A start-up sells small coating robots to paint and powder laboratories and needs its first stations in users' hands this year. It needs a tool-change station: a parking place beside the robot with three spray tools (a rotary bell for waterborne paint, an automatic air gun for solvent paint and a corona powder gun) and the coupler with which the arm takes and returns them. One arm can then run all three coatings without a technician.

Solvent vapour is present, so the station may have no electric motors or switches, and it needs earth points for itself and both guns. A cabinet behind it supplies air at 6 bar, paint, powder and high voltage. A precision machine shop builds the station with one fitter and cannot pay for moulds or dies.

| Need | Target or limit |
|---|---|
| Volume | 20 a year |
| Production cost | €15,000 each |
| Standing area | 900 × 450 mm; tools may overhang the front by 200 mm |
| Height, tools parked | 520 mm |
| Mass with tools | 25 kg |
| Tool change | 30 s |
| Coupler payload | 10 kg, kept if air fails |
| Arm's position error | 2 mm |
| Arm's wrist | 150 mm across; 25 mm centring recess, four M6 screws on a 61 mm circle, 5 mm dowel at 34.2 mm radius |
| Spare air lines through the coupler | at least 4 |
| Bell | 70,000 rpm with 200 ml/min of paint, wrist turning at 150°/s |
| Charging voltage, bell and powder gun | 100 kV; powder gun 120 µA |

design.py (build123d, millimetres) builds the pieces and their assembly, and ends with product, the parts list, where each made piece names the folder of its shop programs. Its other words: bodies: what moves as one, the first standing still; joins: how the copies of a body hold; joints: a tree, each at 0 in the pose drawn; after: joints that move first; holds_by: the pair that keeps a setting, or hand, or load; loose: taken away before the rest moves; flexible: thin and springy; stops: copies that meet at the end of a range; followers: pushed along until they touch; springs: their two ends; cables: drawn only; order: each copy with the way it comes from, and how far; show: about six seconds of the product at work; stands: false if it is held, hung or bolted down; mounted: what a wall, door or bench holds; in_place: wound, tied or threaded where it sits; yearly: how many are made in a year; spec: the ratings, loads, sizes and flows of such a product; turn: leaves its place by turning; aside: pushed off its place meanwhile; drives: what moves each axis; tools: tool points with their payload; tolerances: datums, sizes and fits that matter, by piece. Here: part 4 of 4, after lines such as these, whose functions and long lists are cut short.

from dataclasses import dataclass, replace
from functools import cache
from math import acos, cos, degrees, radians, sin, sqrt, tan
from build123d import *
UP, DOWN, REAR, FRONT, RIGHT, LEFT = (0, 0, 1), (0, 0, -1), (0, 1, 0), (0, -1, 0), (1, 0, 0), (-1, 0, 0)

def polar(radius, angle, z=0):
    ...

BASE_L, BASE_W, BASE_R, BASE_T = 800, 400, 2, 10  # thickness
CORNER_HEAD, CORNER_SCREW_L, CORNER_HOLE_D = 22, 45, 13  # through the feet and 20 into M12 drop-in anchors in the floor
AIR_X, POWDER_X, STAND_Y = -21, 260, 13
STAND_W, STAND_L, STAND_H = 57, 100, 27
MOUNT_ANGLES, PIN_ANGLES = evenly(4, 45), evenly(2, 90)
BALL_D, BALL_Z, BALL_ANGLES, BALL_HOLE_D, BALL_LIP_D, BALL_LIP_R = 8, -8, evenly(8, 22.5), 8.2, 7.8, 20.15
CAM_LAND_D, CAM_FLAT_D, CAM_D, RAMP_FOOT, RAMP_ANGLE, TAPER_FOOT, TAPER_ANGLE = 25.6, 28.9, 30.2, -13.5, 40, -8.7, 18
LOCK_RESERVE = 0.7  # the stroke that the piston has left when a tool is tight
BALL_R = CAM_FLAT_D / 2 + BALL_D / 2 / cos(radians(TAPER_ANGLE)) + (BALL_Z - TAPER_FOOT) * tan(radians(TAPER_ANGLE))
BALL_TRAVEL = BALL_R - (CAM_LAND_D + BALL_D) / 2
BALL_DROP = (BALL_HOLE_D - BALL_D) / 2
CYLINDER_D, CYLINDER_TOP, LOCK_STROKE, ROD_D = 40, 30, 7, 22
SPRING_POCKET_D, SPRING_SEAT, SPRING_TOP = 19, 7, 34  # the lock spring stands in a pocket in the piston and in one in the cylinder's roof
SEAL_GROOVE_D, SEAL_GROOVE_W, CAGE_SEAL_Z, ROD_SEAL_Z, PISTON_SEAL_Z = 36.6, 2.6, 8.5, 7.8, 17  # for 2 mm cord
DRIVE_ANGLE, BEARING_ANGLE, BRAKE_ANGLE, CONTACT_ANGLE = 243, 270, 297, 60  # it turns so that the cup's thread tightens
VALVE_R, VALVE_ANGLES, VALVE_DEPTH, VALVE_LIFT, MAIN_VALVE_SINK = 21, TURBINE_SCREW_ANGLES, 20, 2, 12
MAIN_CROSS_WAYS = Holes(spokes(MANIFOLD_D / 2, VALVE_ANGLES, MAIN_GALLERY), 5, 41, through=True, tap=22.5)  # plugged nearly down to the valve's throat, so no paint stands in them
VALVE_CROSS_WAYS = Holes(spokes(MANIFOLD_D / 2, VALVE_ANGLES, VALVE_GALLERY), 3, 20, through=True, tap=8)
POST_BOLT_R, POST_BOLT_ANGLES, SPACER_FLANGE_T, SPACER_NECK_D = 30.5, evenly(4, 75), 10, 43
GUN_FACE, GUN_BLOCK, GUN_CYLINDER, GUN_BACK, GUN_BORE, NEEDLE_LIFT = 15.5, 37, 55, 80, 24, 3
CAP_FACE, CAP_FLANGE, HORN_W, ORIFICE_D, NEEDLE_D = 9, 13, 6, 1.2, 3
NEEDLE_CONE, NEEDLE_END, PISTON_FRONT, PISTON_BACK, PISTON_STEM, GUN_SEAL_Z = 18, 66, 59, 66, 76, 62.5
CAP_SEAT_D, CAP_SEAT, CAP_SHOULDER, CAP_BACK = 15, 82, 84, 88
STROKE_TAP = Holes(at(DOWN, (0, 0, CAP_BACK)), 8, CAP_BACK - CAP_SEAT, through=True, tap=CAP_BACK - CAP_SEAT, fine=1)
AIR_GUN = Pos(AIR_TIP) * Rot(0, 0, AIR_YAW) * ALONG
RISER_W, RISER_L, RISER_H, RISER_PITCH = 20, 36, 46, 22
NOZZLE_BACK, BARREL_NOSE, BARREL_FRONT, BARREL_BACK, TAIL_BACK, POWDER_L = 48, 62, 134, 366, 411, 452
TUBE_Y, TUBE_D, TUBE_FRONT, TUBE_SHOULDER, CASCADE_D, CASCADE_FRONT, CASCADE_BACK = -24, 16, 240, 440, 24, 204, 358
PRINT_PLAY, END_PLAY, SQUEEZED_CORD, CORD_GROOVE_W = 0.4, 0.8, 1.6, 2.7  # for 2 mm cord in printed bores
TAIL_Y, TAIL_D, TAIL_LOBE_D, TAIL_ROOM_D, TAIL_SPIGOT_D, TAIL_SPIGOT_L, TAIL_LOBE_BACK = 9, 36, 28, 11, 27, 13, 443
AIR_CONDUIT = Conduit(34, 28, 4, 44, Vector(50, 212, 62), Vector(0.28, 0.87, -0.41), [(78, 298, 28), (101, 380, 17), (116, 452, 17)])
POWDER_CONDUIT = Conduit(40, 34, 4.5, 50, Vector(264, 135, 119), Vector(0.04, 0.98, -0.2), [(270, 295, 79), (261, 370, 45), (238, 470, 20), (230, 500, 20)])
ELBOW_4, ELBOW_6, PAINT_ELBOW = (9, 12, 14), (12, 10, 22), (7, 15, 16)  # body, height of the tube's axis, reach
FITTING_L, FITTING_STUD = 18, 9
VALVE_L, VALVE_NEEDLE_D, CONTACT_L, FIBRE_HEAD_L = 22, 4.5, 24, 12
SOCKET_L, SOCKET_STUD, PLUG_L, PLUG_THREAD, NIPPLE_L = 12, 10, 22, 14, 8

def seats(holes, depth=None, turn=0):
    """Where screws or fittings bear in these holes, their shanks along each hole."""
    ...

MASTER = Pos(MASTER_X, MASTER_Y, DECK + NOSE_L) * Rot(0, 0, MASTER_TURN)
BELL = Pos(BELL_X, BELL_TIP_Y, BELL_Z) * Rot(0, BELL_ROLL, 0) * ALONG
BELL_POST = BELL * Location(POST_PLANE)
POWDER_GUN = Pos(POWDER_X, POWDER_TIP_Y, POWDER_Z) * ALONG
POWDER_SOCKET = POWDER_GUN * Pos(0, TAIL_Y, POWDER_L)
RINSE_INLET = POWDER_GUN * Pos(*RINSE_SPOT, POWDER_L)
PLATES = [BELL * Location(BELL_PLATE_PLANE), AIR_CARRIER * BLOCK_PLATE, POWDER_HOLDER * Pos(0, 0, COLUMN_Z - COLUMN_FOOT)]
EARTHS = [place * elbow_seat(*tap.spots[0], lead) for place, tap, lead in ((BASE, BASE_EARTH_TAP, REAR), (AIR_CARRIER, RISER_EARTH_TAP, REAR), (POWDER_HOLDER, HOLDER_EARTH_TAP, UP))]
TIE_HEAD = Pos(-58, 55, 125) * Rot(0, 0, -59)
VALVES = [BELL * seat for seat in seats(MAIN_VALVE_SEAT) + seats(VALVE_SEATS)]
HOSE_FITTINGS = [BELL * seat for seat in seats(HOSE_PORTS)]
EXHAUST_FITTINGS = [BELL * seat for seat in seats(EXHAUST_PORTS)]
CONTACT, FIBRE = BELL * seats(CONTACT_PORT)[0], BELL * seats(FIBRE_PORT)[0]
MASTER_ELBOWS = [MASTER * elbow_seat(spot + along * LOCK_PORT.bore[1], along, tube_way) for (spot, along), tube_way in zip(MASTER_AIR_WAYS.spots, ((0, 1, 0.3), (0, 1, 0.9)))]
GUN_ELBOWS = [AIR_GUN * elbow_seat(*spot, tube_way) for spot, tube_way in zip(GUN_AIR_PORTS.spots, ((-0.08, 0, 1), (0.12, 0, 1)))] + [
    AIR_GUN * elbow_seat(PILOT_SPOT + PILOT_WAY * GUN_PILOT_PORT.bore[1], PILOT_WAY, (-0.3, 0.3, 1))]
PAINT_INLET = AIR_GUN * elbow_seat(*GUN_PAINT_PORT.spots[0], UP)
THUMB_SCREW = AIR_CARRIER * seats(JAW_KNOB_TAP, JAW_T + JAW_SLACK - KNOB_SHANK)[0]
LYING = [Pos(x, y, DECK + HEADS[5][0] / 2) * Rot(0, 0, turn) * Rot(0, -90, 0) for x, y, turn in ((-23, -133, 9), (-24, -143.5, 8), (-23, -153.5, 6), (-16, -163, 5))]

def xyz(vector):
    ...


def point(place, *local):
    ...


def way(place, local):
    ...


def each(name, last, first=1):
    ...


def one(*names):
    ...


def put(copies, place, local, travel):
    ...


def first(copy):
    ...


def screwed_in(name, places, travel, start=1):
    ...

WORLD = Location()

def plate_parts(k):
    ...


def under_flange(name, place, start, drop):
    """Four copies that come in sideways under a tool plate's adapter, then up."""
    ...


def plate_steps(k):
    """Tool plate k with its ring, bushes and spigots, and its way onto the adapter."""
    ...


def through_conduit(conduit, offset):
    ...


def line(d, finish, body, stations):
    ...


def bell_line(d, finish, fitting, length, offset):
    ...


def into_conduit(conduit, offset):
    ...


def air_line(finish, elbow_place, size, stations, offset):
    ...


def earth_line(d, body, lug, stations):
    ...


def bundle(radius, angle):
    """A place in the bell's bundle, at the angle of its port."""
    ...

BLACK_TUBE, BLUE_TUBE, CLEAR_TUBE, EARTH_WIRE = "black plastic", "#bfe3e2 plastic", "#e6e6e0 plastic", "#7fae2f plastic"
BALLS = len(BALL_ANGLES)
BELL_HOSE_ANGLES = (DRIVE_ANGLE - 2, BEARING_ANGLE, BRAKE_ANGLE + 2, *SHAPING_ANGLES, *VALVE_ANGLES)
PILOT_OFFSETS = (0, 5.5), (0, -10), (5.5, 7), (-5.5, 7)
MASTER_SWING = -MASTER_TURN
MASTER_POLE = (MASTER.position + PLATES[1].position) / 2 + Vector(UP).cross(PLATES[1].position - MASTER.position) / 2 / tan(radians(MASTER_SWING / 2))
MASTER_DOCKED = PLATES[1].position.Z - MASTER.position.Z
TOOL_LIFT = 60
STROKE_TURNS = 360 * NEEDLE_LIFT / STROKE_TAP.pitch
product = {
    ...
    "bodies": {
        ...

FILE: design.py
        "bell": [*one("Manifold", "Bell housing", "Air bearing", "Bearing housing", "Turbine nozzle ring", "Turbine rear plate", "Shaping ring", "Shaping ring seal", "Shroud", "Shroud seal", "Feed tube", "High-voltage plug", "Fibre head",
                      "Bell gland", "Bell conduit", "Bell clamp top", "Bell clamp bottom", "Bell clamp plate", "Insulating post", "Flanged spacer", "Thrust magnet", "Feed tube seal", "Dowel"),
                 *each("Valve seal", 4), *each("Valve face seal", 4), *each("Plate sleeve", 4), *each("Flange sleeve", 4),
                 *each("Turbine seal", 3), *each("Turbine screw", 3), *each("Manifold plug", 3), *each("Valve way plug", 3), *each("Valve case", 4), *each("Hose fitting", 8), *each("Exhaust fitting", 2),
                 *each("Clamp bolt", 4), *each("Clamp washer", 8), *each("Clamp nut", 4), *each("Post screw", 3), *each("Spacer washer", 4), *each("Flange bolt", 4), *each("Flange washer", 8), *each("Flange nut", 4), *plate_parts(1)],
        "spindle": one("Turbine rotor", "Bell cup", "Distributor"),
        **{f"{name} valve": [f"Valve needle-{k}"] for k, name in enumerate(("main", "paint", "flush", "dump"), 1)},
        "air gun": [*one("Dock foot", "Bar clamp", "Thumb screw", "Gun bar", "Gun riser", "Gun block", "Air gun body", "Air cap", "Cap ring", "Paint nozzle", "Needle spring", "Lantern ring", "Packing screw",
                         "Rear cap", "Paint elbow", "Air gland", "Air conduit", "Cable tie", "Tie head"),
                    "Earth lug-2", "Earth screw-2", *each("Packing", 2), *each("Dowel", 7, 2),
                    *each("Dock screw", 2), *each("Dock washer", 2), *each("Bar screw", 2), *each("Riser screw", 2), *each("Gun screw", 2), *each("Air elbow", 3), *plate_parts(2)],
        "stroke knob": one("Stroke knob"),
        "stroke lock nut": one("Stroke lock nut"),
        "needle": one("Needle", "Needle piston", "Needle piston seal"),
        "powder gun": [*one("Powder clamp bottom", "Powder clamp top", "Powder top plate", "Powder barrel", "Thread bush", "Nozzle sleeve", "Powder nozzle", "Electrode holder", "Wear wedge", "Cascade",
                            "Powder tube", "Powder tube seal", "Powder tail", "Tail seal", "Powder cap", "Powder cap seal", "Powder cap screw", "Rinse insert", "Rinse nipple",
                            "Gun socket", "Socket nut", "Gun plug", "Tail insert", "Steady screw", "Powder column", "Powder gland", "Powder conduit", "Damping resistor", "Powder liner", "Barrel pad"),
                       "Earth lug-3", "Earth screw-3", *each("Gap ring", 4), *each("Holder dowel", 2),
                       "Dock foot-2", *each("Dock screw", 4, 3), *each("Dock washer", 4, 3), *each("Tail screw", 2), *each("Holder bolt", 4), *each("Holder washer", 5), *each("Holder nut", 4), *each("Column screw", 2), *plate_parts(3)],
    },
    "joins": [
        *[[copy, f"Tool plate-{k}", "press"] for k in (1, 2, 3) for copy in plate_parts(k) if copy.startswith(("Locking ring", "Air spigot", "Pin bush"))],
        *[[copy, "Master body-1", "press"] for copy in each("Locating pin", 2)],
        ["Air bearing-1", "Bearing housing-1", "press"],
        ["Thrust magnet-1", "Air bearing-1", "glue"],
        *[[f"Plate dowel-{k}", adapter, "press"] for k, adapter in enumerate(one("Flanged spacer", "Gun block", "Powder column"), 1)],
        *[[f"Dowel-{k}", piece, "press"] for k, piece in enumerate(one("Bell clamp top", *["Gun bar"] * 4, *["Gun riser"] * 2), 1)],
        *[[copy, "Powder top plate-1", "press"] for copy in each("Holder dowel", 2)],
        ["Barrel pad-1", "Powder clamp top-1", "glue"],
        *[[f"{tool} conduit-1", f"{tool} gland-1", "snap"] for tool in ("Bell", "Air", "Powder")],
        ["Cable tie-1", "Air gland-1", "tie"],
        ["Thread bush-1", "Powder barrel-1", "glue"],
        ["Tail insert-1", "Powder tail-1", "press"],  # knurled and melted in
        ["Rinse insert-1", "Powder cap-1", "press"],  # knurled and melted in
        *[[copy, "Base plate-1", "rests"] for copy in (*each("Spare screw", 6), *each("Spare nut", 4))],
        *[[f"Spare screw-{k}", f"Spare nut-{k}", "rests"] for k in range(1, 5)],
    ],
    "joints": [
        {"name": "carry", "type": "turn-slide", "on": "station", "moves": "master", "at": xyz(MASTER_POLE), "axis": UP, "range": {"slide": [0, 300], "turn": [0, MASTER_SWING]},
         "after": {"carry.slide": 300}, "loose": True},
        {"name": "unlock", "type": "slide", "on": "master", "moves": "lock piston", "at": point(MASTER, 0, 0, PISTON_SEAL_Z), "axis": UP, "range": [0, LOCK_STROKE]},
        *[{"name": f"ball {k}", "type": "slide", "on": "master", "moves": f"ball {k}", "at": point(MASTER, polar(BALL_R, angle, BALL_Z)), "axis": way(MASTER, polar(-1, angle)),
           "range": [0, BALL_TRAVEL]} for k, angle in enumerate(BALL_ANGLES, 1)],
        *[{"name": f"pick {tool}", "type": "slide", "on": "station", "moves": tool, "at": xyz(place.position), "axis": UP, "range": [0, 2 * TOOL_LIFT], "loose": True}
          for tool, place in zip(("bell", "air gun", "powder gun"), PLATES)],
        {"name": "spindle", "type": "hinge", "on": "bell", "moves": "spindle", "at": point(BELL, 0, 0, 56), "axis": FRONT},
        *[{"name": f"{name} valve", "type": "slide", "on": "bell", "moves": f"{name} valve", "at": xyz(place.position), "axis": REAR, "range": [0, VALVE_LIFT]}
          for name, place in zip(("main", "paint", "flush", "dump"), VALVES)],
        {"name": "needle", "type": "slide", "on": "air gun", "moves": "needle", "at": point(AIR_GUN, 0, 0, GUN_SEAL_Z), "axis": way(AIR_GUN, UP), "range": [0, NEEDLE_LIFT]},
        {"name": "stroke", "type": "screw", "on": "air gun", "moves": "stroke knob", "at": point(AIR_GUN, 0, 0, CAP_BACK), "axis": way(AIR_GUN, UP), "pitch": STROKE_TAP.pitch,
         "range": [-STROKE_TURNS, 0], "after": {"stroke lock": STROKE_TURNS}, "holds_by": one("Stroke lock nut", "Rear cap")},
        {"name": "stroke lock", "type": "screw", "on": "stroke knob", "moves": "stroke lock nut", "at": point(AIR_GUN, 0, 0, CAP_BACK), "axis": way(AIR_GUN, UP), "pitch": STROKE_TAP.pitch,
         "range": [0, STROKE_TURNS]},
    ],
    # No spring bears on the balls: a locking ring's 45 degree seat pushes them onto the cam, and with no tool on they lie loose behind their lips
    "followers": [{"joint": f"ball {k}", "between": [f"Lock ball-{k}", "Lock cam-1"], "toward": 1} for k in range(1, BALLS + 1)],
    "stops": [
        {"joint": "unlock", "at": 0, "between": ["Lock piston-1", "Ball cage-1"]},  # with a tool on, the cam wedges before this
        {"joint": "unlock", "at": LOCK_STROKE, "between": ["Lock piston-1", "Master body-1"]},
        {"joint": "needle", "at": 0, "between": ["Needle-1", "Paint nozzle-1"]},
        {"joint": "needle", "at": NEEDLE_LIFT, "between": ["Needle piston-1", "Stroke knob-1"]},
    ],
    "springs": [
        {"copy": "Lock spring-1", "from": ["master", point(MASTER, 0, 0, SPRING_TOP)], "to": ["lock piston", point(MASTER, 0, 0, SPRING_SEAT)]},
        {"copy": "Needle spring-1", "from": ["air gun", point(AIR_GUN, 0, 0, CAP_SEAT)], "to": ["needle", point(AIR_GUN, 0, 0, PISTON_BACK)]},
    ],
    "drives": [
        {"joint": "unlock", "by": ["Master body-1", "Lock piston-1"], "rated": 350, "peak": 525, "speed": 70},
        {"joint": "spindle", "by": ["Turbine nozzle ring-1", "Turbine rotor-1"], "rated": 0.04, "peak": 0.08, "speed": 420000, "brake": True},
        *[{"joint": f"{name} valve", "by": [f"Valve case-{k}", f"Valve needle-{k}"], "rated": 30, "peak": 45, "speed": 100} for k, name in enumerate(("main", "paint", "flush", "dump"), 1)],
        {"joint": "needle", "by": ["Air gun body-1", "Needle piston-1"], "rated": 175, "peak": 265, "speed": 200},
    ],
    "tools": [{"on": "Ball cage-1", "at": point(MASTER, 0, 0, 0), "payload_kg": 10}],
    # All supplies come from the cabinet; the tools get theirs through the conduits, and the coupler's air spigots are unused.
    # Air, 6 bar: bearing air to hose fitting 2, drive and brake air to fittings 1 and 3, shaping air to 4 and 5; a 4 mm pilot to each of the bell's valves;
    #   fan, atomising and pilot air to the air gun's three elbows; rinsing air, 0.5 bar behind a regulator and a relief valve, to the powder gun;
    #   lock and unlock air from the arm to the master's elbows.
    # Paint, flush and dump, 6 bar, all three insulated from earth by the cabinet: hose fittings 6 to 8; solvent paint, 3 bar, to the air gun's side elbow. Powder: the hose to the powder tube.
    # High voltage, 100 kV 0.2 mA at the cup, to which the cabinet adds what the plug's resistor drops as the current rises:
    #   the cable to the bell's plug, whose contact bears on the turbine. The fibre reads the turbine's speed.
    # 24 V 0.9 A with earth: the gun cable to the powder gun's socket, two leads and the earth on to the cascade, and its output through the damping resistor to the electrode holder.
    # The cabinet's stop button cuts voltage, paint, powder and drive air, and keeps lock air and bearing air on.
    # The cabinet gives high voltage only to a tool that the arm has taken into the booth, and earths the bell's cable
    #   and its paint, flush and dump lines before it docks, and before anyone can reach them.
    # Earth, 4 mm2: from the booth's earth bar to the screw under the base, and through the conduits to the air gun's riser and the powder gun's holder.
    "cables": [
        earth_line(4, "station", EARTHS[0], [((-292, BASE_W / 2, 2), (-0.15, 1, 0)), ((-300, 330, 2), REAR)]),
        earth_line(4, "air gun", EARTHS[1], [((-8, 158, 84), (0.8, 0.7, -0.6)), *into_conduit(AIR_CONDUIT, (-7.5, 7.5))]),
        earth_line(4, "powder gun", EARTHS[2], [((POWDER_X + 22, 72, 116), REAR), *into_conduit(POWDER_CONDUIT, (12, 5))]),
        *[bell_line(8, BLACK_TUBE if k < 5 else CLEAR_TUBE, fitting, FITTING_L, bundle(17.3, angle)) for k, (fitting, angle) in enumerate(zip(HOSE_FITTINGS, BELL_HOSE_ANGLES))],
        *[bell_line(12, BLACK_TUBE, fitting, FITTING_L, bundle(6.7, angle)) for fitting, angle in zip(EXHAUST_FITTINGS, (15, 165))],
        *[bell_line(4, BLUE_TUBE, valve, VALVE_L, offset) for valve, offset in zip(VALVES, PILOT_OFFSETS)],
        bell_line(8, "red rubber", CONTACT, CONTACT_L, bundle(17.3, CONTACT_ANGLE)),
        bell_line(3, "orange plastic", FIBRE, FIBRE_HEAD_L, (0, 10)),
        air_line(BLACK_TUBE, GUN_ELBOWS[0], ELBOW_6, [((-11, 0, 139), (-0.05, 1, -0.08)), ((-13, 55, 127), (0, 1, -0.25)), ((-7.5, 88, 118), (0.1, 1, -0.27)), ((-5, 130, 107), (0.1, 1, -0.3))], (-7, 0)),
        air_line(BLACK_TUBE, GUN_ELBOWS[1], ELBOW_6, [((-4, -8, 142), (-0.22, 1, 0)), ((-10, 55, 135), (0.05, 1, -0.2)), ((-1, 130, 114), (0.1, 1, -0.3))], (0, -7)),
        air_line(BLACK_TUBE, GUN_ELBOWS[2], ELBOW_6, [((41, -5, 102), (0, 1, 0)), ((23, 64, 104), (-0.4, 1, 0)), ((5, 135, 98), (0.05, 1, -0.2))], (0, 7)),
        air_line(BLUE_TUBE, PAINT_INLET, PAINT_ELBOW, [((23, -13, 118), (-0.25, 1, 0)), ((5, 62, 120), (-0.15, 1, 0)), ((4, 135, 107), (0.1, 1, -0.3))], (7, 0)),
        line(1.5, "white plastic", "air gun", [((AIR_X - RISER_W / 2, 105, 125), LEFT), ((-75, 88, 125), FRONT), (xyz(TIE_HEAD.position), way(TIE_HEAD, RIGHT))]),
        line(7, "black rubber", "powder gun", [(point(POWDER_SOCKET, 0, 0, SOCKET_L + PLUG_L), REAR), ((262, 157, 126.5), (0.1, 1, -0.55)), *through_conduit(POWDER_CONDUIT, (0, -10))[1:]]),
        line(16, "#3a3a3a plastic", "powder gun", [(point(POWDER_GUN, 0, TUBE_Y, POWDER_L + 2), REAR), ((263, 156, 110.5), (0.05, 1, 0)), *through_conduit(POWDER_CONDUIT, (0, 8))[1:]]),
        line(4, BLACK_TUBE, "powder gun", [(point(RINSE_INLET, 0, 0, NIPPLE_L), REAR), *through_conduit(POWDER_CONDUIT, (11, -2))]),
        *[line(1.5, colour, "powder gun", [(point(POWDER_SOCKET, x, 0, -SOCKET_STUD), FRONT), (point(POWDER_GUN, x, TAIL_Y - 4, TAIL_BACK - 20), FRONT), (point(POWDER_GUN, x, 3, CASCADE_BACK - END_PLAY), FRONT)])
          for x, colour in ((-2.5, "red plastic"), (0, EARTH_WIRE), (2.5, "black plastic"))],
    ],
    "order": [
        first("Base plate-1"),
        put([*one("Front cradle", "Rear cradle"), *each("Gun stand", 2)], WORLD, UP, 10),
        put(one("Bell locator", "Powder rest", "Air gun rest"), WORLD, UP, 10),
        put([*one("Locator screw", "Earth lug"), *each("Rest screw", 2)], WORLD, DOWN, 27),
        put("Earth screw-1", WORLD, DOWN, 12),
        put(each("Cradle washer", 4), WORLD, UP, 32),
        put([*each("Cradle screw", 4), *each("Stand screw", 4)], WORLD, UP, 150),
        put(each("Foot", 4), WORLD, DOWN, 5),
        put(each("Corner screw", 4), WORLD, UP, CORNER_SCREW_L + 3),

        {"group": "master", "steps": [
            first("Ball cage-1"),
            put(one("Rod seal", "Cylinder seal"), MASTER, UP, 8),
            *[{"put": [f"Lock ball-{k}"], "path": [xyz(Vector(way(MASTER, polar(-1, angle))) * 10), [0, 0, -15]]} for k, angle in enumerate(BALL_ANGLES, 1)],
            {"group": "piston", "steps": [first("Lock piston-1"), put("Cylinder seal-2", MASTER, UP, 10)]},
            put("@piston", MASTER, UP, 22),
            {**put("Lock cam-1", MASTER, DOWN, 16),
             "aside": {f"Lock ball-{k}": [((CAM_D + BALL_D) / 2 - BALL_R) * v for v in way(MASTER, polar(1, angle))] for k, angle in enumerate(BALL_ANGLES, 1)}},
            put("Cam screw-1", MASTER, DOWN, 20),
            put("Lock spring-1", MASTER, UP, 20),
            {"group": "master body", "steps": [first("Master body-1"), put(each("Locating pin", 2), MASTER, DOWN, 12), put(each("Port plug", 6), MASTER, UP, 10), *screwed_in("Lock elbow", MASTER_ELBOWS, 6)]},
            put("@master body", MASTER, UP, 40),
            put(each("Cage screw", 4), MASTER, UP, 40)]},

        {"group": "bell", "steps": [
            first("Manifold-1"),
            *screwed_in("Manifold plug", [BELL * seat for seat in seats(MAIN_CROSS_WAYS)], 24),
            *screwed_in("Valve way plug", [BELL * seat for seat in seats(VALVE_CROSS_WAYS)], 8),
            put("Feed tube-1", BELL, DOWN, 50),
            put("Feed tube seal-1", BELL, DOWN, 92),
            *[step for k in range(1, 5) for step in (
                {"group": f"valve {k}", "steps": [{"put": [f"Valve case-{k}", f"Valve needle-{k}"]}, put(f"Valve seal-{k}", BELL, DOWN, 10), put(f"Valve face seal-{k}", BELL, DOWN, 3)]},
                put(f"@valve {k}", BELL, UP, 35))],
            put(one("Fibre head", "High-voltage plug"), BELL, UP, 62),
            put([*each("Hose fitting", 8), *each("Exhaust fitting", 2)], BELL, UP, 30),
            {"group": "turbine", "steps": [
                first("Bearing housing-1"), put("Air bearing-1", BELL, UP, 48), put("Thrust magnet-1", BELL, UP, 5), put("Turbine nozzle ring-1", BELL, UP, 5),
                put("Turbine rotor-1", BELL, UP, 65), put("Turbine rear plate-1", BELL, UP, 5), put(each("Turbine seal", 3), BELL, UP, 4)]},
            put("@turbine", BELL, DOWN, 90),
            put(each("Turbine screw", 3), BELL, DOWN, 70),
            put("Bell cup-1", BELL, DOWN, 45),
            put("Distributor-1", BELL, DOWN, 20),
            put("Shaping ring-1", BELL, DOWN, 46),
            put("Shaping ring seal-1", BELL, DOWN, 20),
            put("Shroud seal-1", BELL, DOWN, 82),
            put("Shroud-1", BELL, DOWN, 84),
            put("Bell housing-1", BELL, UP, 80),
            put("Bell gland-1", BELL, UP, 15),
            put("Bell conduit-1", BELL, UP, 40),
            {"group": "post", "steps": [
                first("Flanged spacer-1"), put(each("Plate sleeve", 4), PLATES[0], UP, 12), *under_flange("Spacer washer", PLATES[0], 1, 2), *plate_steps(1),
                put("Insulating post-1", BELL_POST, DOWN, 10),
                put(each("Flange sleeve", 4), BELL_POST, DOWN, 30), put(each("Flange washer", 4), BELL_POST, DOWN, 5), put(each("Flange bolt", 4), BELL_POST, DOWN, 47),
                *[{"put": [copy], "path": [[lift * v for v in way(BELL_POST, UP)], [30 * v for v in way(BELL_POST, polar(1, angle))]]}
                  for copies, lift in ((each("Flange washer", 8, 5), 8), (each("Flange nut", 4), 6)) for copy, angle in zip(copies, POST_BOLT_ANGLES)],
                {"group": "saddle", "steps": [first("Bell clamp top-1"), put("Dowel-1", BELL_POST, UP, 8)]},
                put("@saddle", BELL_POST, DOWN, 10), put(each("Post screw", 3), BELL_POST, DOWN, 70)]},
            put("@post", BELL, REAR, 70),
            put("Bell clamp bottom-1", BELL, FRONT, 60),
            put("Bell clamp plate-1", BELL, FRONT, 10),
            put(each("Clamp washer", 4), BELL, REAR, 5),
            put(each("Clamp bolt", 4), BELL, REAR, 152),
            put(each("Clamp washer", 8, 5), BELL, FRONT, 12),
            put(each("Clamp nut", 4), BELL, FRONT, 10)]},
        put("@bell", WORLD, UP, 150),

        {"group": "air gun", "steps": [
            first("Gun block-1"), *plate_steps(2),
            {"group": "riser", "steps": [first("Gun riser-1"), put(each("Dowel", 7, 6), WORLD, UP, 8), put("Earth lug-2", EARTHS[1], UP, 5), put("Earth screw-2", EARTHS[1], UP, 12)]},
            {"group": "bar", "steps": [first("Gun bar-1"), put(each("Dowel", 5, 2), WORLD, UP, 8)]},
            put("@riser", WORLD, DOWN, 10), put("@bar", WORLD, DOWN, 10), put(each("Riser screw", 2), WORLD, DOWN, 70),
            {"group": "gun", "steps": [
                first("Air gun body-1"), put("Paint nozzle-1", AIR_GUN, DOWN, 12), put("Air cap-1", AIR_GUN, DOWN, 10), put("Cap ring-1", AIR_GUN, DOWN, 26),
                put("Packing-1", AIR_GUN, UP, 40), put("Lantern ring-1", AIR_GUN, UP, 40), put("Packing-2", AIR_GUN, UP, 35), put("Packing screw-1", AIR_GUN, UP, 35),
                {"group": "needle", "steps": [first("Needle piston-1"), put("Needle piston seal-1", AIR_GUN, DOWN, 6), put("Needle-1", AIR_GUN, DOWN, 10)]},
                put("@needle", AIR_GUN, UP, 70), put("Needle spring-1", AIR_GUN, UP, 16), put("Rear cap-1", AIR_GUN, UP, 10),
                {"group": "knob", "steps": [first("Stroke knob-1"), put("Stroke lock nut-1", AIR_GUN, DOWN, 15)]},
                put("@knob", AIR_GUN, UP, 12), *screwed_in("Air elbow", GUN_ELBOWS, 6), *screwed_in("Paint elbow", [PAINT_INLET], 6)]},
            put("@gun", WORLD, UP, 40), put(each("Gun screw", 2), WORLD, DOWN, 22),
            put("Bar clamp-1", WORLD, DOWN, 16), *screwed_in("Thumb screw", [THUMB_SCREW], 12), put(each("Bar screw", 2), WORLD, UP, 70),
            put("Dock foot-1", WORLD, DOWN, 10), put(each("Dock washer", 2), WORLD, DOWN, 23), put(each("Dock screw", 2), WORLD, DOWN, 55)]},
        put("@air gun", WORLD, UP, STAND_H + 5),
        put("Tie head-1", WORLD, LEFT, 20),
        {"group": "air conduit", "steps": [first("Air gland-1"), put("Air conduit-1", AIR_CONDUIT.place, UP, 25), {"put": ["Cable tie-1"], "in_place": "tied"}]},
        put("@air conduit", WORLD, UP, 50),

        {"group": "powder gun", "steps": [
            first("Powder barrel-1"), put("Thread bush-1", POWDER_GUN, DOWN, 75), put("Cascade-1", POWDER_GUN, UP, 165), put("Damping resistor-1", POWDER_GUN, DOWN, 145),
            {"group": "powder tube", "steps": [first("Powder tube-1"), put("Powder tube seal-1", POWDER_GUN, DOWN, 20)]},
            put("@powder tube", POWDER_GUN, UP, 130), {"put": ["Powder liner-1"], "in_place": "threaded"},
            {"group": "tail", "steps": [first("Powder tail-1"), put("Tail seal-1", POWDER_GUN, DOWN, 8), put("Powder cap seal-1", POWDER_GUN, UP, 6)]},
            put("@tail", POWDER_GUN, UP, 100), put(each("Tail screw", 2), POWDER_GUN, UP, 60), put("Tail insert-1", WORLD, UP, 10),
            {"group": "cap", "steps": [first("Powder cap-1"), put("Rinse insert-1", POWDER_GUN, UP, 6), put("Rinse nipple-1", POWDER_GUN, UP, 5), put("Gun socket-1", POWDER_GUN, UP, 12),
                                       put("Socket nut-1", POWDER_GUN, DOWN, 38)]},
            put("@cap", POWDER_GUN, UP, 46), put("Powder cap screw-1", WORLD, UP, 16), put("Gun plug-1", POWDER_GUN, UP, 12),
            {"group": "electrode", "steps": [first("Electrode holder-1"), put("Wear wedge-1", POWDER_GUN, UP, 16)]},
            put("@electrode", POWDER_GUN, DOWN, 10), put("Powder nozzle-1", POWDER_GUN, DOWN, 48), put("Nozzle sleeve-1", POWDER_GUN, DOWN, 136),
            put("Powder clamp bottom-1", WORLD, DOWN, 40), put("Earth lug-3", EARTHS[2], UP, 5), put("Earth screw-3", EARTHS[2], UP, 12), put(each("Gap ring", 4), WORLD, UP, 30),
            {"group": "upper clamp", "steps": [first("Powder clamp top-1"), put("Barrel pad-1", WORLD, DOWN, 30)]},
            put("@upper clamp", WORLD, UP, 30),
            {"group": "column", "steps": [first("Powder column-1"), *plate_steps(3), put("Powder top plate-1", WORLD, DOWN, 10), put(each("Holder dowel", 2), WORLD, DOWN, 15),
                                          put(each("Column screw", 2), WORLD, DOWN, 18)]},
            put("@column", WORLD, UP, 10), put(each("Holder bolt", 4), WORLD, DOWN, 120),
            *[{"put": [f"Holder {part}-{k}"], "path": [[0, 0, 27], xyz(polar(20, angle))]} for part in ("washer", "nut") for k, angle in enumerate(MOUNT_ANGLES, 1)],
            put("Holder washer-5", WORLD, UP, 5), put("Steady screw-1", WORLD, UP, 18),
            put("Dock foot-2", WORLD, DOWN, 10), put(each("Dock washer", 4, 3), WORLD, DOWN, 23), put(each("Dock screw", 4, 3), WORLD, DOWN, 55)]},
        put("@powder gun", WORLD, UP, STAND_H + 5),
        {"group": "powder conduit", "steps": [first("Powder gland-1"), put("Powder conduit-1", POWDER_CONDUIT.place, UP, 25)]},
        put("@powder conduit", WORLD, REAR, 20),

        put("@master", WORLD, UP, 60),
        *[step for k, place in enumerate(LYING, 1) for step in (
            {"group": f"spare {k}", "steps": [first(f"Spare screw-{k}"), put(f"Spare nut-{k}", place, DOWN, 10)]}, put(f"@spare {k}", WORLD, UP, 10))],
        put(each("Spare screw", 6, 5), WORLD, UP, 10),
        put(each("Spare washer", 2), WORLD, UP, 32),
        put(each("Spare nut", 6, 5), WORLD, UP, 32),
    ],
    "show": [
        {"move": {"carry.slide": MASTER_DOCKED + 40, "unlock": LOCK_STROKE}, "seconds": 0.9},
        {"move": {"carry.turn": MASTER_SWING}, "seconds": 0.8},
        {"move": {"carry.slide": MASTER_DOCKED}, "seconds": 0.6},
        {"move": {"unlock": LOCK_RESERVE + BALL_DROP / tan(radians(TAPER_ANGLE))}, "seconds": 0.2},
        {"move": {"carry.slide": MASTER_DOCKED + TOOL_LIFT, "pick air gun": TOOL_LIFT}, "seconds": 0.8},
        {"move": {"needle": NEEDLE_LIFT, "spindle": 720, "paint valve": VALVE_LIFT, "dump valve": VALVE_LIFT}, "seconds": 0.8},
        {"move": {"needle": 0, "spindle": 1440, "paint valve": 0, "dump valve": 0, "flush valve": VALVE_LIFT, "main valve": VALVE_LIFT}, "seconds": 0.8},
        {"move": {"carry.slide": MASTER_DOCKED, "pick air gun": 0, "main valve": 0, "flush valve": 0}, "seconds": 0.7},
        {"move": {"unlock": LOCK_STROKE}, "seconds": 0.2},
        {"move": {"carry.slide": MASTER_DOCKED + 40}, "seconds": 0.5},
    ],
    # The station stands on the floor, and its corner screws go into anchors there.
    "stands": False,
    "mounted": [*each("Foot", 4), *each("Corner screw", 4)],
    "spec": {
        "grams": 19000,
        "flows": [
            {"of": "paint", "bar": 3, "in": point(PAINT_INLET, PAINT_ELBOW[2] - 1, 0, PAINT_ELBOW[1]), "out": point(AIR_GUN, 0, 0, CAP_FACE), "open": {"needle": NEEDLE_LIFT}, "shut": {"needle": 0}, "bore": 1},
            {"of": "air", "bar": 6, "in": point(HOSE_FITTINGS[0], 0, 0, 2), "out": point(EXHAUST_FITTINGS[0], 0, 0, 2), "bore": 1.5},
            {"of": "paint", "bar": 6, "in": point(HOSE_FITTINGS[5], 0, 0, 2), "out": point(BELL, 0, 0, 14), "open": {"paint valve": VALVE_LIFT, "main valve": VALVE_LIFT},
             "shut": {"paint valve": 0, "main valve": 0}, "bore": 1.5},
        ],
    },
}
